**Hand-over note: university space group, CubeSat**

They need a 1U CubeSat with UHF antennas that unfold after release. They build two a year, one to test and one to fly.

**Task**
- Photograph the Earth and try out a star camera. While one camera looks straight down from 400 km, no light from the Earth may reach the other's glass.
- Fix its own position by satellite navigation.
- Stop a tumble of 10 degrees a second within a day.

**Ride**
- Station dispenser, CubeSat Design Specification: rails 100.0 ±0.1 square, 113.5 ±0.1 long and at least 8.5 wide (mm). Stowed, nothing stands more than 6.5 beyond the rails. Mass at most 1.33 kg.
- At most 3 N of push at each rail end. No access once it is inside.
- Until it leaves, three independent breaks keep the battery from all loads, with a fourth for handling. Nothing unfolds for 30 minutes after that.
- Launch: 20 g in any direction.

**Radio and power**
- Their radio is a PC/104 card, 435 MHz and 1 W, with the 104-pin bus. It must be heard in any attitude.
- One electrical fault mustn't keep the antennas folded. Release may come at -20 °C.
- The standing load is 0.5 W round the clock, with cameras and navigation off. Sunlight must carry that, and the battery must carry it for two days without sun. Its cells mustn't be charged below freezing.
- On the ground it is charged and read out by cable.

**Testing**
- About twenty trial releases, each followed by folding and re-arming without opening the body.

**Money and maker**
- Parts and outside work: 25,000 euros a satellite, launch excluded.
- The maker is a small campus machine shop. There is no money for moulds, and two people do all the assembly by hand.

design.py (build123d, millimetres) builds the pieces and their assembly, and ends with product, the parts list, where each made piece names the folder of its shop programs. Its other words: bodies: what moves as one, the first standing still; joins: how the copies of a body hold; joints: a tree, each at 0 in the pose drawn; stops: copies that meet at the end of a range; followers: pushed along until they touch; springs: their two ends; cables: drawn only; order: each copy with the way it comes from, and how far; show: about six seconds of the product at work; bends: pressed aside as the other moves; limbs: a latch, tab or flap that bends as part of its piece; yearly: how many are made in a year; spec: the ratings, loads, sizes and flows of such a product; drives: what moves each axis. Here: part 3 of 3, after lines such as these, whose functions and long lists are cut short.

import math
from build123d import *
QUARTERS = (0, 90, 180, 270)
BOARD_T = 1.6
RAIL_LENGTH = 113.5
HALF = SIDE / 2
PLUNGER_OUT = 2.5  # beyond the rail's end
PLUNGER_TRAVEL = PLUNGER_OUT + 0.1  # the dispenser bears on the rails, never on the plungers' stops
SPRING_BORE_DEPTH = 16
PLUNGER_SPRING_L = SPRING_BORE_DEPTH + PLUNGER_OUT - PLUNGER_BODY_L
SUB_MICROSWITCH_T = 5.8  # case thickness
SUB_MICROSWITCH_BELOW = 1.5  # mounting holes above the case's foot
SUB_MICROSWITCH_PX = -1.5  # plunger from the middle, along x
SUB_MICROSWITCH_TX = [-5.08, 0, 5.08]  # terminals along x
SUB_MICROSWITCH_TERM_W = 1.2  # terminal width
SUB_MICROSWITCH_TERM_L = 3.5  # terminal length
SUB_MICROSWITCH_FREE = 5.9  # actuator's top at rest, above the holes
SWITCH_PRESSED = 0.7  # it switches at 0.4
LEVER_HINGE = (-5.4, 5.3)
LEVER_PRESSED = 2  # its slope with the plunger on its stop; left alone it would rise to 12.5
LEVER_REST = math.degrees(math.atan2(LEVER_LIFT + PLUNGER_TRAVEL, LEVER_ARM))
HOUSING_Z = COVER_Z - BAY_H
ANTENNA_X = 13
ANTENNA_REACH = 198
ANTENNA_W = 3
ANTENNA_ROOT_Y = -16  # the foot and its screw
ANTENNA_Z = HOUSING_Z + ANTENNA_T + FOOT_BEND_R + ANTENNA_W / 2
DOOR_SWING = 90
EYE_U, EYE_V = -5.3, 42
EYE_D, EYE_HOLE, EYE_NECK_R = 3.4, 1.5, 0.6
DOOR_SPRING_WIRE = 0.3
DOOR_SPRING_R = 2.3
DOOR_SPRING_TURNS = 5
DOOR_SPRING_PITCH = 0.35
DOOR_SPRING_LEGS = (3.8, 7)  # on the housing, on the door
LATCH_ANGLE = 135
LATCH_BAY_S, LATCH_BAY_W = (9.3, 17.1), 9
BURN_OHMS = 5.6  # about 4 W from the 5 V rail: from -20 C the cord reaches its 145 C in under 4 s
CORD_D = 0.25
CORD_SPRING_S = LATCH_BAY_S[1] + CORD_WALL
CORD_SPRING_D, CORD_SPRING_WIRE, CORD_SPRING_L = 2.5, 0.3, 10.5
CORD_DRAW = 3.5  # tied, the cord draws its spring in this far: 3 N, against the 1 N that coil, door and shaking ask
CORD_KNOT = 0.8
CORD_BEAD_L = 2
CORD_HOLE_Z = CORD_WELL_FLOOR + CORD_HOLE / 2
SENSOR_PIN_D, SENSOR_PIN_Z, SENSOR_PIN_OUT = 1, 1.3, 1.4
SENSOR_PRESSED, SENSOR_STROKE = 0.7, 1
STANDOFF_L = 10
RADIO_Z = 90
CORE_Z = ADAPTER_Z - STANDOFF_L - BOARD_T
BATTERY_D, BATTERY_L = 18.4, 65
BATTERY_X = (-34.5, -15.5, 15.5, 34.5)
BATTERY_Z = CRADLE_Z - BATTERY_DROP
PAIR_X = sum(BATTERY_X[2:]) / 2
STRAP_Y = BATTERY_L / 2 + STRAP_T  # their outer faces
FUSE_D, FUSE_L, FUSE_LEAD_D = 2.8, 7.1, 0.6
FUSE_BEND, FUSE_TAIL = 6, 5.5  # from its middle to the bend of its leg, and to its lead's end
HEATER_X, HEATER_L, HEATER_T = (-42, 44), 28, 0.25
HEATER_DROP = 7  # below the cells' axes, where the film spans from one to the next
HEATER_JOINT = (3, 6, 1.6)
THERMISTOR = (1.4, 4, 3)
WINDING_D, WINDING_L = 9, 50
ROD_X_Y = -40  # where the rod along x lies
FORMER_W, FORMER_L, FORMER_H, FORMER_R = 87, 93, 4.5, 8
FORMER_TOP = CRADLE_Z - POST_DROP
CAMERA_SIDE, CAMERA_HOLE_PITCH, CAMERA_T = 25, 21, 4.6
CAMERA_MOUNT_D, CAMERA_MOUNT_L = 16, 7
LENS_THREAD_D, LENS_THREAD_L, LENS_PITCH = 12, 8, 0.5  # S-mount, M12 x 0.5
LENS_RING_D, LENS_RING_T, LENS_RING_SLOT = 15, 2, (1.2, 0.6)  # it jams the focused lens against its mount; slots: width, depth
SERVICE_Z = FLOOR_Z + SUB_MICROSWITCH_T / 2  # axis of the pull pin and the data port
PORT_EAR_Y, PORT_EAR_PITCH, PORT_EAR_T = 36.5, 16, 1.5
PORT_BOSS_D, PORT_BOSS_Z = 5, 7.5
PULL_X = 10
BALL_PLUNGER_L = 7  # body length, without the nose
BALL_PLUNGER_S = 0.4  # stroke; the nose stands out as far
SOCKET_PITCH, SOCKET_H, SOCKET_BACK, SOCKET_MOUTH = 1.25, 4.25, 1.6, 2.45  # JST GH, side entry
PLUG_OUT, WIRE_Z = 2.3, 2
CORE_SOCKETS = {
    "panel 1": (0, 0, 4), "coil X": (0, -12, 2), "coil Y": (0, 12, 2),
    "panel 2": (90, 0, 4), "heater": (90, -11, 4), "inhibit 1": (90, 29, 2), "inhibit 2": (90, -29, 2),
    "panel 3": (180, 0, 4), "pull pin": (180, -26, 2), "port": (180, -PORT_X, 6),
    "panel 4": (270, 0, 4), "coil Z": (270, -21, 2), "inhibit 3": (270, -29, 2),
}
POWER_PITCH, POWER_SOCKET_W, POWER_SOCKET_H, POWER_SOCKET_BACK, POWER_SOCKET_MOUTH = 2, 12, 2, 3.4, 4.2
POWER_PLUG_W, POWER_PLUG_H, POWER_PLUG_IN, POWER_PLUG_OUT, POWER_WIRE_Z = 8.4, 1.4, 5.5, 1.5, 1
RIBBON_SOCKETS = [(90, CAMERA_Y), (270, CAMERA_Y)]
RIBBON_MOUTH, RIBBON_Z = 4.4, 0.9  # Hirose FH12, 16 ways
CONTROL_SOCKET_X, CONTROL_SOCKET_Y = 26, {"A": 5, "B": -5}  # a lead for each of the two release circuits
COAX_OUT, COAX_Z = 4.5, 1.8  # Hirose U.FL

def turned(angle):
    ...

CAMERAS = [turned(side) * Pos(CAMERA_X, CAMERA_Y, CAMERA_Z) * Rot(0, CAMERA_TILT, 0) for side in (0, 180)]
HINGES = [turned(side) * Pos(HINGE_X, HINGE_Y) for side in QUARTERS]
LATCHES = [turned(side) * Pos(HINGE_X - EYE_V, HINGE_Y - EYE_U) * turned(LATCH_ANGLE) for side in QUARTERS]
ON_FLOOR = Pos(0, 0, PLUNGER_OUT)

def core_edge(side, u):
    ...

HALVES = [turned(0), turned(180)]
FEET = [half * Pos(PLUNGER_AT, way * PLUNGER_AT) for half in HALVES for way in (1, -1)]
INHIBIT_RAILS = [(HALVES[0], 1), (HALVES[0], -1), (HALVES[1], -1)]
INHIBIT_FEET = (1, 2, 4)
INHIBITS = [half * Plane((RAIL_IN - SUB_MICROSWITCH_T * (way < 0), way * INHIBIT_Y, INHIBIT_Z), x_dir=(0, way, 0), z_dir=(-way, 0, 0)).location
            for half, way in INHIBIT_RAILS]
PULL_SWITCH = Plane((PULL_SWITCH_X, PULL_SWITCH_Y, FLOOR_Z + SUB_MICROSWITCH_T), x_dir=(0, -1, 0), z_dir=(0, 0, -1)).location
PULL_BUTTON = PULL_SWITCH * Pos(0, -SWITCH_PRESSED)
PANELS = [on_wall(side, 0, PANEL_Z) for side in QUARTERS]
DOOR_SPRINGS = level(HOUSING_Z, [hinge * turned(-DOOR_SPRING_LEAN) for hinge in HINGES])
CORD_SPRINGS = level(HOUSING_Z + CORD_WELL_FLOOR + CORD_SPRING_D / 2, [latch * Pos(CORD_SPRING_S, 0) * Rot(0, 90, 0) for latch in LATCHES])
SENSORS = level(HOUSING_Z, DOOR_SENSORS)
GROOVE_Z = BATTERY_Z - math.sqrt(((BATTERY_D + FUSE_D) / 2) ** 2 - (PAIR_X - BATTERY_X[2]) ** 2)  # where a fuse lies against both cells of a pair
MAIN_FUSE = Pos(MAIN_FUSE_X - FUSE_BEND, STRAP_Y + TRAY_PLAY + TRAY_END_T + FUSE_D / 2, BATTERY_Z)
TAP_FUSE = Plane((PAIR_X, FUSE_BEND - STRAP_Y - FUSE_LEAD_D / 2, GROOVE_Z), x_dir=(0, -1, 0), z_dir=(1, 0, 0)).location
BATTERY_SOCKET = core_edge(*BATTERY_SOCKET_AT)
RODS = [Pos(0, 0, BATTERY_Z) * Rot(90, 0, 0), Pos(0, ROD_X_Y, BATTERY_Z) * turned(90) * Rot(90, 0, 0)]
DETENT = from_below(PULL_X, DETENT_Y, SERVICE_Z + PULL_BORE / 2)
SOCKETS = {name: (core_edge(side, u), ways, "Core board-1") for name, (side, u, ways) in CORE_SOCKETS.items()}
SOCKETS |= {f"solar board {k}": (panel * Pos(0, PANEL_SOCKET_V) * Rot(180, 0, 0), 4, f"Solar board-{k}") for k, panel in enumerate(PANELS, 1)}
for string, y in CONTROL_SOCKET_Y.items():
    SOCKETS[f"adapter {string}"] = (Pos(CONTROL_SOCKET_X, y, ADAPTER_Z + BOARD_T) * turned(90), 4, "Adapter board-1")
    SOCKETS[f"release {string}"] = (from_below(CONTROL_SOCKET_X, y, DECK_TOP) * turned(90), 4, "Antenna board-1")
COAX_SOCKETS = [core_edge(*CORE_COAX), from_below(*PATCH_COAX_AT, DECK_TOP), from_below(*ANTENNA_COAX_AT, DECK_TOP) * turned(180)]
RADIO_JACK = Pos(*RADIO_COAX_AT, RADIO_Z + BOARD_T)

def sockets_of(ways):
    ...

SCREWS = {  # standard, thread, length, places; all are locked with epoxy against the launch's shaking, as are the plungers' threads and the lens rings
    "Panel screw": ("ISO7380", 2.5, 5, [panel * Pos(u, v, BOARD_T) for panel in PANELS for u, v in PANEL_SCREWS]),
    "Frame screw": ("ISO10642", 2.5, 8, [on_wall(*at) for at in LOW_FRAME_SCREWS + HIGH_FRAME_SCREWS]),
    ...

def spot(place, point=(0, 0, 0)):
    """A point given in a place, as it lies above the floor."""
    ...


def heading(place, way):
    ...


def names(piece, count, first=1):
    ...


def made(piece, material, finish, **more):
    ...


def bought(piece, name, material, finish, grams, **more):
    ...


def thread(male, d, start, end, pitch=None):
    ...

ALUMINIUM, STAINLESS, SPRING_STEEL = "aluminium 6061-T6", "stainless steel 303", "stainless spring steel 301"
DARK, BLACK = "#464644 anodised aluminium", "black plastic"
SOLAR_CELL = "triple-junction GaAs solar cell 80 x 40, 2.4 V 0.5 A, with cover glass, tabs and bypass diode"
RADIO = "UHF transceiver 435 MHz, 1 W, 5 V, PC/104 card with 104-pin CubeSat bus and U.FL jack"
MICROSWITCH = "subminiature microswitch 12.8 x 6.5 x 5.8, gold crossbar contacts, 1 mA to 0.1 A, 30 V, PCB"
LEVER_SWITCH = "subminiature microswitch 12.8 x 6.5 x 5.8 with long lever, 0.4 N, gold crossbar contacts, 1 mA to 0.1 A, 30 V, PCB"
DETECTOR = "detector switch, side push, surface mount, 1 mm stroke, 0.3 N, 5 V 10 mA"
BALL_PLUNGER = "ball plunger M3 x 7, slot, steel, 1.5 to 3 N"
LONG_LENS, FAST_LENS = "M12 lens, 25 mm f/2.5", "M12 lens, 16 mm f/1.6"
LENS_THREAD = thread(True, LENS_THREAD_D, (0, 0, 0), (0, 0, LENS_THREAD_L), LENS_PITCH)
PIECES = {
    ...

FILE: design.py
    **made("Camera bracket", ALUMINIUM, "aluminium"),
    **made("Star baffle", "PA12", "black paint"),
    **made("Battery cradle", ALUMINIUM, "anodised aluminium"),
    **made("Cell tray", "PA12", "white plastic"),
    **made("Cell strap", "nickel silver", "nickel"),
    **made("Cell pad", "silicone", "#b5482f rubber"),
    **made("Coil former", ALUMINIUM, DARK),
    **made("Rod core", "stainless steel 430", "stainless steel"),
    **made("Rod holder", ALUMINIUM, "aluminium"),
    **made("Antenna housing", "PA12", "#3a3a3a plastic"),
    **made("Antenna", SPRING_STEEL, "blackened steel", flexible=True),
    **made("Door", "aluminium 7075-T6", DARK),
    **made("Hinge pin", STAINLESS, "stainless steel"),
    **made("Door spring", SPRING_STEEL, "stainless steel", flexible=True),
    **made("Cord spring", "stainless steel 304", "stainless steel"),
    **made("Solar board", "FR4", "#464644 plastic"),
    **made("Antenna board", "FR4", "#3a3a3a plastic"),
    **made("Core board", "FR4", "green plastic"),
    **made("Adapter board", "FR4", "green plastic"),
    **bought("Solar cell", SOLAR_CELL, "glass", "#06087a plastic", 3.6),
    **bought("Cell tabs", SOLAR_CELL, "copper", "#d4d4da paint", 0.02),
    **bought("Bypass diode", SOLAR_CELL, "copper", "#d4d4da paint", 0.05),
    **bought("Battery cell", "lithium-ion cell 18650, 3.6 V 2.9 Ah, sleeved, with PTC and current interrupter", "steel", "#3f9a6a plastic", 46),
    **bought("Battery fuse", "axial fuse 2.8 x 7.1, very fast, 3 A 125 V", "copper", "#7a9a3a paint", 0.15),
    **bought("Tap fuse", "axial fuse 2.8 x 7.1, very fast, 0.25 A 125 V", "copper", "#7a9a3a paint", 0.15),
    **bought("Battery socket", "wire socket Molex Pico-Lock 2.0, 4 ways, side entry, 5 A", "pa6", BLACK, 0.3),
    **bought("Battery plug", "latching plug Molex Pico-Lock 2.0, 4 ways, 5 A", "pbt", BLACK, 0.2),
    **bought("Heater", "polyimide film heater 7.2 V 2 W", "polyimide", "#c8801e plastic", 1.5, flexible=True),
    **bought("Cell thermistor", "NTC thermistor 10k, potted, with leads", "epoxy", BLACK, 0.03),
    **bought("Rod winding", "enamelled copper wire 0.16, 2800 turns, 53 ohms", "copper", "copper", 12),
    **bought("Flat winding", "enamelled copper wire 0.16, 180 turns, 53 ohms", "copper", "copper", 11),
    **bought("Radio board", RADIO, "FR4", "green plastic", 38),
    **bought("Radio shield", RADIO, "aluminium", "aluminium", 32),
    **bought("Radio header", RADIO, "brass", BLACK, 6),
    **bought("Radio jack", RADIO, "brass", "gold", 0.02),
    **bought("Camera", "camera module 25 x 25, sensor 3.6 x 2.7, 3.3 V 0.3 W, with M12 lens mount", "aluminium", BLACK, 9,
             threads=[thread(False, LENS_THREAD_D, (0, 0, -CAMERA_MOUNT_L), (0, 0, 0), LENS_PITCH)]),
    **bought("Earth lens", LONG_LENS, "aluminium", BLACK, 4.5, threads=[LENS_THREAD]),
    **bought("Earth glass", LONG_LENS, "glass", "clear", 3.5),

    **bought("Star lens", FAST_LENS, "aluminium", BLACK, 4, threads=[LENS_THREAD]),
    **bought("Star glass", FAST_LENS, "glass", "clear", 3),
    **bought("Lens ring", "S-mount lock ring M12 x 0.5, 15 x 2, slotted", "aluminium", DARK, 0.3,
             threads=[thread(False, LENS_THREAD_D, (0, 0, -LENS_RING_T), (0, 0, 0), LENS_PITCH)]),
    **bought("Navigation patch", "GNSS ceramic patch antenna 18 x 18 x 2, pin-fed", "ceramic", "#d9c9a3 plastic", 3),
    **bought("Data port", "USB-C panel socket with ears and lead, 5 V 1 A", "stainless steel", "stainless steel", 2.5),
    **bought("Lever switch case", LEVER_SWITCH, "pbt", BLACK, 0.45),
    **bought("Lever switch terminals", LEVER_SWITCH, "brass", "gold", 0.066),
    **bought("Switch lever", LEVER_SWITCH, "stainless steel", "stainless steel", 0.2),
    **bought("Switch case", MICROSWITCH, "pbt", BLACK, 0.45),
    **bought("Switch terminals", MICROSWITCH, "brass", "gold", 0.066),
    **bought("Switch button", MICROSWITCH, "pbt", "red plastic", 0.01),
    **bought("Door sensor", DETECTOR, "pbt", BLACK, 0.06),
    **bought("Door sensor pin", DETECTOR, "pbt", "white plastic", 0.01),
    **bought("Burn resistor", f"film resistor MELF 0207, {BURN_OHMS} ohms, 1 W, 6.25 W for 5 s", "tinned brass", "#7fa6c9 paint", 0.08),
    **bought("Cord bead", "crimp bead 2.5 x 2, brass", "brass", "brass", 0.08),
    **bought("Detent body", BALL_PLUNGER, "mild steel", "blackened steel", 0.29, threads=[thread(True, 3, (0, 0, -BALL_PLUNGER_L), (0, 0, 0))]),
    **bought("Detent ball", BALL_PLUNGER, "hardened steel", "hardened steel", 0.014),
    **bought("Ribbon socket", "flat cable socket Hirose FH12, 16 ways, 0.5 pitch", "pbt", "#d8cfb4 plastic", 0.3),
    **bought("Coax socket", "coaxial socket U.FL, 50 ohms", "brass", "gold", 0.02),
    **bought("Coax plug", "coaxial plug U.FL, 50 ohms, angled", "brass", "gold", 0.06),
    **bought("Stack header", "pin header 2x10, 2.54 mm pitch, surface mount, 3 A", "brass", BLACK, 1.2),
    **bought("Stack socket", "pin socket 2x10, 2.54 mm pitch, surface mount, 5.1 high, 3 A", "pbt", BLACK, 0.8),
    **bought("Bus socket", "pin socket 2x26, 2.54 mm pitch, 5.1 high, 3 A", "pbt", BLACK, 2.2),
    **bought("Standoff", "male-female hexagon standoff M3 x 10 + 6, 5.5 across flats, brass", "brass", "brass", 2.23,
             threads=[thread(True, 3, (0, 0, -0.75), (0, 0, -6)), thread(False, 3, (0, 0, STANDOFF_L), (0, 0, STANDOFF_L - 6))]),
    "Antenna nut": {"bought": "ISO4032 M2", "finish": "stainless steel"},
    "Pin switch nut": {"bought": "ISO4035 M2", "finish": "stainless steel"},
    "Switch washer": {"bought": "ISO7089 M2", "finish": "stainless steel"},
}
for ways in (2, 4, 6):
    PIECES |= bought(f"Socket {ways} way", f"wire socket JST GH, {ways} ways, side entry, 1 A", "pa6", "#e8e0c8 plastic", 0.05 * (ways + 1))
    PIECES |= bought(f"Plug {ways} way", f"latching plug JST GH, {ways} ways, 1 A", "pbt", "white plastic", 0.03 * (ways + 1))
for name, (standard, d, length, _) in SCREWS.items():
    PIECES[name] = {"bought": f"{standard} M{d}x{length}", "finish": "blackened steel" if name in ("Panel screw", "Cover screw") else "stainless steel"}

SIDES = range(1, 5)
BODIES = {"frame": []}
JOINTS, LIMBS, STOPS, FOLLOWERS, SPRINGS = [], [], [], [], []
ANTENNA_BEND_Y, ANTENNA_SWEEP = -47, 86
DOOR_ON_STRIP = 75
PULL_STROKE = 24


def joint(name, kind, parts, place, point, axis, travel, **more):
    BODIES[name] = parts
    JOINTS.append({"name": name, "type": kind, "on": "frame", "moves": name, "at": spot(place, point), "axis": heading(place, axis), "range": travel, **more})


for k, side in enumerate(QUARTERS, 1):
    door, strip, leg = f"door {k}", f"antenna {k}", DOOR_SPRINGS[k - 1]
    LIMBS.append({"name": strip, "of": f"Antenna-{k}", "box": [[-1, -ANTENNA_REACH, 0], [1, ANTENNA_BEND_Y - ANTENNA_ROOT_Y, 2 * ANTENNA_W]],
                  "at": spot(turned(side), (ANTENNA_X, ANTENNA_BEND_Y, ANTENNA_Z)), "axis": [0, 0, -1], "range": [0, ANTENNA_SWEEP]})
    joint(door, "hinge", [f"Door-{k}"], HINGES[k - 1], (0, 0, ANTENNA_Z), (0, 0, -1), [0, DOOR_SWING], after={strip: ANTENNA_SWEEP})
    joint(f"door sensor {k}", "slide", [f"Door sensor pin-{k}"], SENSORS[k - 1], (0, 0, SENSOR_PIN_Z), (1, 0, 0), [0, SENSOR_STROKE])
    joint(f"plunger {k}", "slide", [f"Plunger-{k}", f"Striker-{k}"], FEET[k - 1], (0, 0, 0), (0, 0, 1), [0, PLUNGER_TRAVEL])
    joint(f"cord {k}", "slide", [f"Cord bead-{k}"], CORD_SPRINGS[k - 1], (0, 0, CORD_SPRING_L), (0, 0, -1), [0, CORD_DRAW], holds_by="load")  # the tied cord ends its travel
    STOPS.append({"joint": f"cord {k}", "at": 0, "between": [f"Cord bead-{k}", "Antenna housing-1"]})
    STOPS += [{"joint": door, "at": end, "between": [f"Door-{k}", "Antenna housing-1"]} for end in (0, DOOR_SWING)]
    STOPS += [{"joint": f"plunger {k}", "at": end, "between": [f"Striker-{k}", f"Frame half-{(k + 1) // 2}"]} for end in (0, PLUNGER_TRAVEL)]
    FOLLOWERS.append({"joint": f"door sensor {k}", "between": [f"Door sensor pin-{k}", f"Door-{k}"], "toward": -1})
    SPRINGS += [
        {"copy": f"Door spring-{k}", "from": ["frame", spot(leg, (DOOR_SPRING_R, DOOR_SPRING_LEGS[0], DOOR_SPRING_WIRE / 2))],
         "to": [door, spot(leg, (DOOR_SPRING_R, -DOOR_SPRING_LEGS[1], DOOR_SPRING_TURNS * DOOR_SPRING_PITCH + DOOR_SPRING_WIRE / 2))]},
        {"copy": f"Plunger spring-{k}", "from": ["frame", spot(FEET[k - 1], (0, 0, SPRING_BORE_DEPTH))],
         "to": [f"plunger {k}", spot(FEET[k - 1], (0, 0, SPRING_BORE_DEPTH - PLUNGER_SPRING_L))]},
        {"copy": f"Cord spring-{k}", "from": ["frame", spot(CORD_SPRINGS[k - 1])], "to": [f"cord {k}", spot(CORD_SPRINGS[k - 1], (0, 0, CORD_SPRING_L))]},
    ]
BUTTON_TIP = (SUB_MICROSWITCH_PX, SUB_MICROSWITCH_FREE, SUB_MICROSWITCH_T / 2)
for k, foot in enumerate(INHIBIT_FEET, 1):
    BODIES[f"plunger {foot}"].append(f"Set screw-{k}")
    joint(f"inhibit {k}", "hinge", [f"Switch lever-{k}"], INHIBITS[k - 1], (*LEVER_HINGE, SUB_MICROSWITCH_T / 2), (0, 0, -1), [0, round(LEVER_REST - LEVER_PRESSED, 1)])
    FOLLOWERS.append({"joint": f"inhibit {k}", "between": [f"Switch lever-{k}", f"Set screw-{k}"], "toward": -1})
joint("pull pin", "slide", ["Pull pin-1"], Pos(PULL_X, HALF, SERVICE_Z), (0, 0, 0), (0, 1, 0), [0, PULL_STROKE], comes_out=True, holds_by=["Detent ball-1", "Pull pin-1"])
joint("pin switch", "slide", ["Switch button-1"], PULL_BUTTON, BUTTON_TIP, (0, -1, 0), [-SWITCH_PRESSED, 0])
joint("detent", "slide", ["Detent ball-1"], DETENT, (0, 0, 0), (0, 0, -1), [0, BALL_PLUNGER_S])
STOPS.append({"joint": "pull pin", "at": 0, "between": ["Pull pin-1", "Base-1"]})
FOLLOWERS += [{"joint": "pin switch", "between": ["Switch button-1", "Pull pin-1"], "toward": -1},
              {"joint": "detent", "between": ["Detent ball-1", "Pull pin-1"], "toward": -1}]

SOCKET_COPY = {name: f"{ways} way-{k}" for ways in (2, 4, 6) for k, name in enumerate(sockets_of(ways), 1)}
SOLDERED = [(f"Socket {SOCKET_COPY[name]}", board) for name, (_, _, board) in SOCKETS.items()]
CORE_PARTS = ["Battery socket-1", "Coax socket-1", "Stack header-1", *names("Ribbon socket", 2)]
SOLDERED += [*[(part, "Core board-1") for part in CORE_PARTS], *[(part, "Adapter board-1") for part in ["Stack socket-1", *names("Bus socket", 2)]],
             ("Radio header-1", "Radio board-1"), ("Radio jack-1", "Radio board-1"),
             *[(part, "Antenna board-1") for part in names("Coax socket", 2, 2) + names("Burn resistor", 8) + names("Door sensor", 4)]]
STRAPPED = [(1, 1), (1, 2), (2, 3), (2, 4), (3, 3), (3, 4), (4, 1), (4, 2)]
JOINS = [
    *[[part, board, "solder"] for part, board in SOLDERED],
    *[[f"Plug {copy}", f"Socket {copy}", "press"] for copy in SOCKET_COPY.values()],  # each has a latch too
    ["Battery plug-1", "Battery socket-1", "press"],
    *[[f"Coax plug-{k}", socket, "press"] for k, socket in enumerate([*names("Coax socket", 3), "Radio jack-1"], 1)],  # they snap on
    *[[f"Solar cell-{k}", f"Solar board-{(k + 1) // 2}", "glue"] for k in range(1, 9)],
    *[[f"{part}-{k}", f"Solar board-{(k + 1) // 2}", "solder"] for part in ("Cell tabs", "Bypass diode") for k in range(1, 9)],
    *[[f"Hinge pin-{k}", "Deck-1", "glue"] for k in SIDES],
    *[[f"Set screw-{k}", f"Striker-{foot}", "glue"] for k, foot in enumerate(INHIBIT_FEET, 1)],  # locked once the switch is set
    *[[f"Battery cell-{k}", f"Cell tray-{(k + 1) // 2}", "glue"] for k in SIDES],  # staked with silicone, beside the pads' grip
    *[[tray, "Battery cradle-1", "glue"] for tray in names("Cell tray", 2)],
    *[[f"Cell strap-{strap}", f"Battery cell-{cell}", "weld"] for strap, cell in STRAPPED],
    ["Battery fuse-1", "Cell strap-3", "solder"], ["Tap fuse-1", "Cell strap-2", "solder"],  # their leads are sleeved, their bodies staked with silicone
    *[[f"Rod holder-{k}", f"Rod core-{(k + 1) // 2}", "glue"] for k in SIDES],
    *[[f"Rod winding-{k}", f"Rod core-{k}", "tie"] for k in (1, 2)],
    ["Flat winding-1", "Coil former-1", "tie"],
    *[["Heater-1", cell, "glue"] for cell in names("Battery cell", 4)],
    ["Cell thermistor-1", "Battery cell-4", "glue"],
    ["Navigation patch-1", "Antenna board-1", "glue"],
    ["Star baffle-1", "Base-1", "glue"],
    ["Radio shield-1", "Radio board-1", "glue"],  # the radio comes with it fastened on
]

# ---------------------------------------------------------------- harness

RISER = HALF - WIRE_Z  # the leads rise between the stack and the panels, and are staked beside their joints and plugs
PAYLOAD_RUN_Z = 22
WIRE_D, POWER_WIRE_D, CONTROL_D, BUNDLE_D, COAX_D, RIBBON_T = 0.7, 1.1, 1.3, 1.6, 1.13, 0.3
BEND = 3.3  # radius, in diameters
CABLES = []


def cable(d, finish, corners, body="frame"):
    """A lead along straight runs, with a round bend at each corner."""
    corners = [ON_FLOOR.position + Vector(corner) for corner in corners]
    ways = [(b - a).normalized() for a, b in zip(corners, corners[1:])]
    through = [(corners[0], ways[0])]
    for corner, into, out in zip(corners[1:], ways, ways[1:]):
        back = BEND * d * math.tan(math.radians(into.get_angle(out)) / 2)
        through += [(corner - into * back, into), (corner + out * back, out)]
    through.append((corners[-1], ways[-1]))
    CABLES.append({"d": d, "finish": finish, "through": [[body, [round(v, 2) for v in at], [round(v, 3) for v in way]] for at, way in through]})


def at(place, *point):
    return (place * Pos(*point)).position


def from_plug(name, across=0):
    return at(SOCKETS[name][0], across, -SOCKET_MOUTH - PLUG_OUT, WIRE_Z)


def down_from(name, z, across=0):
    """From a plug on the core board, outward, and down the riser to z."""
    side, u, _ = CORE_SOCKETS[name]
    return [from_plug(name, across), *[at(turned(side), u + across, -RISER, height) for height in (CORE_Z + BOARD_T + WIRE_Z, z)]]


def runs(corners, *legs):
    """Goes on from the last corner by legs such as ("x", 25), each along one axis."""
    corners = [Vector(corner) for corner in corners]
    for axis, value in legs:
        corners.append(Vector([value if name == axis else old for name, old in zip("xyz", corners[-1])]))
    return corners


PAIR = ((-SOCKET_PITCH / 2, "red plastic"), (SOCKET_PITCH / 2, BLACK))
FOUR = list(zip([pin * SOCKET_PITCH for pin in (-1.5, -0.5, 0.5, 1.5)], ("red plastic", BLACK, "white plastic", "white plastic")))  # supply, thermistor

# Each panel's lead is 75 long, so that the panel stands 50 off while it is plugged or unplugged; the slack folds in under the coil former
PANEL_FOLD_IN, PANEL_FOLD_Z = 30, (38, 33.2)
for k, side in enumerate(QUARTERS, 1):
    fold = [(PANEL_FOLD_IN, PANEL_FOLD_Z[0]), (PANEL_FOLD_IN, PANEL_FOLD_Z[1]), (RISER, PANEL_FOLD_Z[1]), (RISER, from_plug(f"solar board {k}").Z)]
    for across, finish in FOUR:
        cable(WIRE_D, finish, down_from(f"panel {k}", PANEL_FOLD_Z[0], across) + [at(turned(side), across, -out, z) for out, z in fold])
cable(BUNDLE_D, "grey plastic", runs(down_from("port", PAYLOAD_RUN_Z), ("y", PORT_EAR_Y), ("z", PORT_BOSS_Z + PORT_EAR_T)))

# The antenna module's four leads pass round the radio's edge and lie in loops over it, so that the module lifts 40 and can be unplugged
OVER_RADIO_Z, CONTROL_LOOP, COAX_LOOP = RADIO_Z + BOARD_T + 1.6, (37, 22), 33
for string, y in CONTROL_SOCKET_Y.items():
    end = from_plug(f"release {string}")
    cable(CONTROL_D, "white plastic", runs([from_plug(f"adapter {string}")], ("x", RISER), ("z", OVER_RADIO_Z), ("x", CONTROL_LOOP[0]),
                                           ("y", math.copysign(CONTROL_LOOP[1], y)), ("z", end.Z), ("y", y), ("x", end.X)))
CORE_END, PATCH_END, ANTENNA_END, RADIO_END = [at(place, 0, -COAX_OUT, COAX_Z) for place in (*COAX_SOCKETS, RADIO_JACK)]
cable(COAX_D, BLACK, runs([RADIO_END], ("y", -COAX_LOOP), ("x", ANTENNA_END.X), ("z", ANTENNA_END.Z), ("y", ANTENNA_END.Y)))
cable(COAX_D, BLACK, runs([CORE_END], ("x", -RISER), ("z", OVER_RADIO_Z), ("x", RADIO_END.X), ("y", COAX_LOOP), ("x", PATCH_END.X), ("z", PATCH_END.Z), ("y", PATCH_END.Y)))

# Battery: 22 AWG for both poles and for the link between the two pairs of cells; the middle tap runs in the groove between two cells
UNDER_CELLS, BESIDE_CELLS, LINK_X = BATTERY_Z - 8, 40.5, PAIR_X - 1.5
PLUS_END, TAP_END, MINUS_END = [at(BATTERY_SOCKET, pin * POWER_PITCH, -POWER_SOCKET_MOUTH - POWER_PLUG_OUT, POWER_WIRE_Z) for pin in (-1.5, 0.5, 1.5)]
cable(POWER_WIRE_D, "red plastic", runs([PLUS_END], ("y", RISER), ("z", BATTERY_Z), ("y", MAIN_FUSE.position.Y + FUSE_LEAD_D / 2)))
cable(POWER_WIRE_D, BLACK, runs([MINUS_END], ("y", RISER), ("z", BATTERY_Z), ("y", BESIDE_CELLS), ("x", -PAIR_X), ("y", STRAP_Y)))
cable(WIRE_D, "yellow plastic", runs([TAP_END], ("y", RISER), ("z", GROOVE_Z), ("y", BESIDE_CELLS), ("x", PAIR_X), ("y", TAP_FUSE.position.Y + FUSE_TAIL)))
cable(POWER_WIRE_D, "yellow plastic", runs([(LINK_X, -STRAP_Y - POWER_WIRE_D / 2, BATTERY_Z)], ("z", UNDER_CELLS - 1), ("x", -LINK_X), ("z", BATTERY_Z)))
HEATER_END, THERMISTOR_END = (BATTERY_Z - HEATER_DROP - HEATER_JOINT[2] / 2, HEATER_X[1]), (BATTERY_Z, BATTERY_X[-1] + (BATTERY_D + THERMISTOR[0]) / 2)
for (across, finish), (z, x) in zip(FOUR, (HEATER_END, HEATER_END, THERMISTOR_END, THERMISTOR_END)):
    cable(WIRE_D, finish, runs(down_from("heater", z, across), ("x", x)))

# Coils, inhibit switches and the pull pin's switch: two wires each
TERMINAL_Y = -SUB_MICROSWITCH_BELOW - SUB_MICROSWITCH_TERM_L
for (across, finish), end in zip(PAIR, (0, -1)):
    cable(WIRE_D, finish, runs(down_from("coil X", BATTERY_Z, across), ("y", ROD_X_Y - WINDING_D / 2)))
    cable(WIRE_D, finish, runs(down_from("coil Y", UNDER_CELLS, across), ("y", ROD_X_Y + across), ("x", across), ("y", 2 - WINDING_L / 2), ("z", BATTERY_Z - WINDING_D / 2)))
    cable(WIRE_D, finish, runs(down_from("coil Z", FORMER_TOP - FORMER_H / 2, across), ("x", 0.3 - FORMER_W / 2)))
    for k, (half, way) in enumerate(INHIBIT_RAILS, 1):
        terminal = at(INHIBITS[k - 1], SUB_MICROSWITCH_TX[end], TERMINAL_Y + 0.8, SUB_MICROSWITCH_T / 2)
        *top, foot = down_from(f"inhibit {k}", terminal.Z, way * across)
        cable(WIRE_D, finish, runs([*top, (foot.X, terminal.Y, foot.Z)], ("x", terminal.X + math.copysign(SUB_MICROSWITCH_TERM_W / 2, terminal.X))))
    terminal = at(PULL_SWITCH, SUB_MICROSWITCH_TX[-1 - end], TERMINAL_Y, SUB_MICROSWITCH_T / 2)
    cable(WIRE_D, finish, runs(down_from("pull pin", PAYLOAD_RUN_Z, across), ("y", terminal.Y), ("z", terminal.Z), ("x", terminal.X)))

# Camera ribbons: latched in the core before the adapter covers it; their folds let them be latched in the cameras with the base held 30 lower
RIBBON_FOLD_X, RIBBON_FOLD_Z = (28, 40), (35, 31)
for edge, camera in zip(RIBBON_SOCKETS, CAMERAS):
    start = at(core_edge(*edge), 0, -RIBBON_MOUTH, RIBBON_Z)
    bend, end = (at(camera, CAMERA_SIDE / 2 + out, 0, CAMERA_T + RIBBON_Z) for out in (3, 0))
    outer, inner, back = (math.copysign(x, start.X) for x in (RISER, *RIBBON_FOLD_X))
    cable(RIBBON_T, "#c8801e plastic", [*runs([start], ("x", outer), ("z", RIBBON_FOLD_Z[0]), ("x", inner), ("z", RIBBON_FOLD_Z[1]), ("x", back), ("z", bend.Z)), bend, end])

# What stays of each melted polyethylene cord: from its bead, through the spring, to the hole beside the resistors; and its knot on the door's eye
for k, (latch, spring, hinge) in enumerate(zip(LATCHES, CORD_SPRINGS, HINGES), 1):
    cable(CORD_D, BLACK, [at(spring, 0, 0, CORD_SPRING_L + CORD_BEAD_L), at(spring, 0, 0, CORD_SPRING_L - 1),
                          *[at(latch, s, 0, HOUSING_Z + CORD_HOLE_Z) for s in (CORD_SPRING_S + 1, LATCH_BAY_S[1])]])
    eye = hinge * Pos(EYE_U, -EYE_V, HOUSING_Z + CORD_HOLE_Z) * turned(LATCH_ANGLE + DOOR_SWING)
    cable(CORD_D, BLACK, [at(eye, s, 0, 0) for s in (EYE_D / 2, EYE_D / 2 + CORD_KNOT)], f"door {k}")

# ---------------------------------------------------------------- order of assembly

ABOVE, BELOW = [0, 0, 1], [0, 0, -1]


def put(parts, way=None, travel=15, **more):
    return {"put": [parts] if isinstance(parts, str) else parts, **({"from": way, "travel": travel} if way else {}), **more}


def group(name, *steps):
    return {"group": name, "steps": list(steps)}


def drive(name, first=1, count=None):
    """Screws go in along their own axes; those that point the same way share a step."""
    length, places = SCREWS[name][2:]
    steps = {}
    for k in range(first, first + (count or len(places))):
        steps.setdefault(tuple(heading(places[k - 1], ABOVE)), []).append(f"{name}-{k}")
    return [put(parts, list(way), length + 2) for way, parts in steps.items()]


def plug_in(*sockets):
    return [put(f"Plug {SOCKET_COPY[name]}", heading(SOCKETS[name][0], (0, -1, 0)), 4) for name in sockets]


def lever_switch(k):
    return [f"Lever switch case-{k}", f"Lever switch terminals-{k}", f"Switch lever-{k}"]


def rod_steps(k):
    return [group(f"rod {k}", put(f"Rod core-{k}"), put(f"Rod winding-{k}", in_place="wound"),
                  *[put(f"Rod holder-{2 * k - n}", heading(RODS[k - 1], (0, 0, way))) for n, way in ((1, 1), (0, -1))]),
            put(f"@rod {k}", BELOW, 30)]


def half_steps(h):
    inward = heading(HALVES[h - 1], (-1, 0, 0))
    feet, switches = (2 * h - 1, 2 * h), ((1, 2), (3,))[h - 1]
    return [group(f"half {h}", put(f"Frame half-{h}"), put([f"Striker-{k}" for k in feet], inward),
                  put([f"Plunger spring-{k}" for k in feet], BELOW, 20), put([f"Plunger-{k}" for k in feet], BELOW, 30),
                  *drive("Set screw", switches[0], len(switches)), *[put(lever_switch(k), inward) for k in switches],
                  put(names("Switch washer", 2 * len(switches), 2 * switches[0] - 1), inward), *drive("Inhibit screw", 2 * switches[0] - 1, 2 * len(switches))),
            put(f"@half {h}", heading(HALVES[h - 1], (1, 0, 0)), 30), *drive("Cradle screw", 2 * h - 1, 2)]


def camera_steps(k, name):
    """The lens is focused on a collimator by its thread, and its ring is then tightened against the mount."""
    back, front = (heading(CAMERAS[k - 1], way) for way in (ABOVE, BELOW))
    return group(f"camera {k}", put(f"Camera bracket-{k}"), put(f"Camera-{k}", back), *drive("Camera screw", 4 * k - 3, 4),
                 group(f"lens {k}", put([f"{name} lens-1", f"{name} glass-1"]), put(f"Lens ring-{k}", back)), put(f"@lens {k}", front, 25))


def panel_steps(k):
    out, socket = heading(PANELS[k - 1], ABOVE), f"solar board {k}"
    behind_knob = [heading(PANELS[k - 1], move) for move in ((0, 0, 0.5), (0, 1.8, 0), (0, 0, 20))]
    return [group(f"panel {k}", put(f"Solar board-{k}"), put(f"Socket {SOCKET_COPY[socket]}", heading(PANELS[k - 1], BELOW)),
                  *[put([f"Solar cell-{n}", f"Cell tabs-{n}", f"Bypass diode-{n}"], out) for n in (2 * k - 1, 2 * k)], *plug_in(socket)),
            put(f"@panel {k}", path=behind_knob) if k == 3 else put(f"@panel {k}", out, 20), *drive("Panel screw", 4 * k - 3, 4)]


ORDER = [
    put("Battery cradle-1"), put(names("Cell tray", 2), BELOW, 30), *rod_steps(1), *rod_steps(2), *drive("Holder screw"),
    group("battery 1", put(["Battery cell-1", "Battery cell-2"]), put("Cell strap-1", [0, -1, 0]), put("Cell strap-4", [0, 1, 0])), put("@battery 1", BELOW, 30),
    group("battery 2", put(["Battery cell-3", "Battery cell-4"]), put("Cell strap-2", [0, -1, 0]), put("Cell strap-3", [0, 1, 0]),
          put("Tap fuse-1", BELOW)), put("@battery 2", BELOW, 30),
    put("Battery fuse-1", [0, 1, 0]), put("Heater-1", BELOW), put("Cell thermistor-1", [1, 0, 0]),
    group("flat coil", put("Coil former-1"), put("Flat winding-1", in_place="wound"), put(names("Cell pad", 4), ABOVE)),
    put("@flat coil", BELOW), *drive("Former screw"),
    group("core board", put("Core board-1"), put([f"Socket {SOCKET_COPY[name]}" for name in CORE_SOCKETS] + CORE_PARTS, ABOVE)),
    put("@core board", ABOVE), put(names("Standoff", 4), ABOVE), put("Battery plug-1", [0, 1, 0], POWER_PLUG_IN + 1), *plug_in("heater", "coil X", "coil Y", "coil Z"),
    put("Coax plug-1", ABOVE),  # and both ribbons, while the core lies open
    group("adapter", put("Adapter board-1"), put("Stack socket-1", BELOW), *[put(socket, ABOVE) for socket in names("Bus socket", 2)],
          put([f"Socket {SOCKET_COPY[f'adapter {string}']}" for string in CONTROL_SOCKET_Y], ABOVE), *plug_in("adapter A", "adapter B")),
    put("@adapter", ABOVE), put(names("Standoff", 4, 5), ABOVE),
    group("radio", put([f"Radio {part}-1" for part in ("board", "shield", "header", "jack")]), put("Coax plug-4", ABOVE)),
    put("@radio", ABOVE), *drive("Stack screw"),
    *half_steps(1), *half_steps(2),
    camera_steps(1, "Earth"), camera_steps(2, "Star"),
    group("base", put("Base-1"), put("Data port-1", path=[[0, -6, 0], [0, 0, 20]]), *drive("Port screw"),
          put("Pull pin-1", [0, 1, 0], PULL_STROKE), put([f"Switch {part}-1" for part in ("case", "terminals", "button")], ABOVE, 20),
          put(names("Pin switch nut", 2), BELOW), put(names("Switch washer", 2, 7), ABOVE), *drive("Pin switch screw"),
          put(["Detent body-1", "Detent ball-1"], ABOVE), put("Star baffle-1", ABOVE, 20), put("@camera 1", ABOVE, 30),
          put("@camera 2", path=[heading(CAMERAS[1], (0, 0, 6)), [0, 0, 30]]), *drive("Bracket screw")),
    put("@base", BELOW, 40),
    group("antenna board", put("Antenna board-1"), put([f"Socket {SOCKET_COPY[f'release {string}']}" for string in CONTROL_SOCKET_Y] + names("Coax socket", 2, 2), BELOW),
          put([*names("Burn resistor", 8), "Navigation patch-1"], ABOVE),
          *[put([f"Door sensor-{k}", f"Door sensor pin-{k}"], ABOVE) for k in SIDES], put(names("Antenna", 4), ABOVE), *drive("Antenna screw"),
          put(names("Antenna nut", 4), BELOW)),
    group("antenna module", put("Deck-1"), put(names("Hinge pin", 4), ABOVE), put("@antenna board", ABOVE), put("Antenna housing-1", ABOVE), *drive("Module screw"),
          put(names("Door spring", 4), ABOVE), put(names("Door", 4), ABOVE), put(names("Cord spring", 4), ABOVE), put(names("Cord bead", 4), ABOVE),
          *plug_in("release A", "release B"), put(names("Coax plug", 2, 2), BELOW)),
    put("@antenna module", ABOVE, 30), *drive("Frame screw"),
    *plug_in("inhibit 1", "inhibit 2", "inhibit 3", "pull pin", "port", *[f"panel {k}" for k in SIDES]),
    *[step for k in SIDES for step in panel_steps(k)],
    # For flight, and again after each test, the strips are coiled, the doors shut and the cords tied here, from above, with only the cover off
    put("Top cover-1", ABOVE), *drive("Cover screw"),
]

product = {
    "name": "1U CubeSat with four deployable antennas",
    "yearly": 2,
    "pieces": PIECES,
    "bodies": BODIES,
    "joins": JOINS,
    "joints": JOINTS,
    "limbs": LIMBS,
    "stops": STOPS,
    "followers": FOLLOWERS,
    "springs": SPRINGS,
    "bends": [[f"antenna {k}", f"Door-{k}"] for k in SIDES],
    "drives": [],  # it has no motor: springs move the joints, and the coils turn the whole body
    # Supply and its loads:
    #   Solar, 4.7 V 0.5 A a panel, behind an ideal diode: panel leads 1 to 4, each with its thermistor, by which the controller sets the charger's
    #     working voltage. Data port: USB data, and 5 V 1 A for the charger, by the port lead. The charger's output feeds the loads first,
    #     and the cells from what is left while they are above +2 C; an ideal diode joins the cells to that output.
    #   Battery, 7.2 V 2 A peak: 3 A fuse on the plus strap, 0.25 A fuse on the middle strap, 22 AWG leads to a 5 A plug, the cells' protection
    #     and their balancer. Charger, panels and port lie on the cells' side of two inhibit transistors and the pull pin's in the plus,
    #     and of a third inhibit in the return; inhibit 1 also parts the panels from the charger, and inhibit 3 the charger's bus from the controller.
    #     Inhibit switches 1 to 3 and the pull pin's switch: a pair of wires each to those transistors' gates, behind resistors, over 1 mA on gold
    #     contacts, closed at rest; any one, pressed, parts every source from all loads. Once all are free, the controllers start,
    #     and wait 30 minutes before they melt the cords.
    #     Heater, 0.3 A: heater lead from its 0.75 A fuse and its transistor on the core; the cells' thermistor shares that lead.
    #   5 V 2 A, from the core's converter: coils X, Y and Z, 0.1 A each, a pair of wires from each H-bridge. By the stack header, each behind
    #     a resettable fuse and a switch on the adapter: the radio, 0.7 A, on the PC/104 bus; release circuits A and B, 0.85 A, by their control leads.
    #     Each of these two has a timer with a lock-out, a bus, a controller and one resistor of each cord to itself; A also reads the door sensors.
    #   3.3 V, from a current-limiting regulator each: backup controller, always on; main controller with memory, gyro and magnetometers, which the backup
    #     can cycle; navigation receiver, with a coaxial lead to the patch; cameras, 0.1 A each, by their ribbons.
    #   Over an orbit, with cameras and receiver off, 0.49 W stand against 1.3 W of sunlight. The heater is pulsed in sunlight only, with what the panels
    #     have to spare, until the cells may charge: 0.15 to 0.75 W over an orbit, which leaves the 12 minutes of charge that an eclipse takes.
    #   Ground: plated holes bond core and adapter to the cradle through the standoffs, and the antenna board to the deck; the frame's joints lie on
    #     bare earth points. The panels return on the cells' side of the third inhibit, so their holes are unplated.
    #   Radio to antenna board: 50 ohm coaxial lead.
    "cables": CABLES,
    "order": ORDER,
    "show": [
        {"move": {f"antenna {k}": ANTENNA_SWEEP for k in SIDES}, "seconds": 0.8},
        {"move": {**{f"door {k}": DOOR_ON_STRIP for k in SIDES}, **{f"cord {k}": CORD_DRAW for k in SIDES}}, "seconds": 0.8},
        {"move": {"pull pin": PULL_STROKE}, "seconds": 0.6},  # as the satellite goes into its dispenser, which has no access port
        {"move": {f"plunger {k}": PLUNGER_OUT for k in SIDES}, "seconds": 0.5},
        {"move": {f"plunger {k}": 0 for k in SIDES}, "seconds": 0.5},
        *[{"move": move, "seconds": 0.4} for k in SIDES for move in ({f"cord {k}": 0, f"door {k}": 0}, {f"antenna {k}": 0})],
    ],
    "spec": {"size": [2 * ANTENNA_REACH, 2 * ANTENNA_REACH, RAIL_LENGTH + PLUNGER_OUT], "hot": {"Heater-1": 35}, "grams": 1100},  # the mass is an estimate; the heater only keeps the cells above 0 C
}
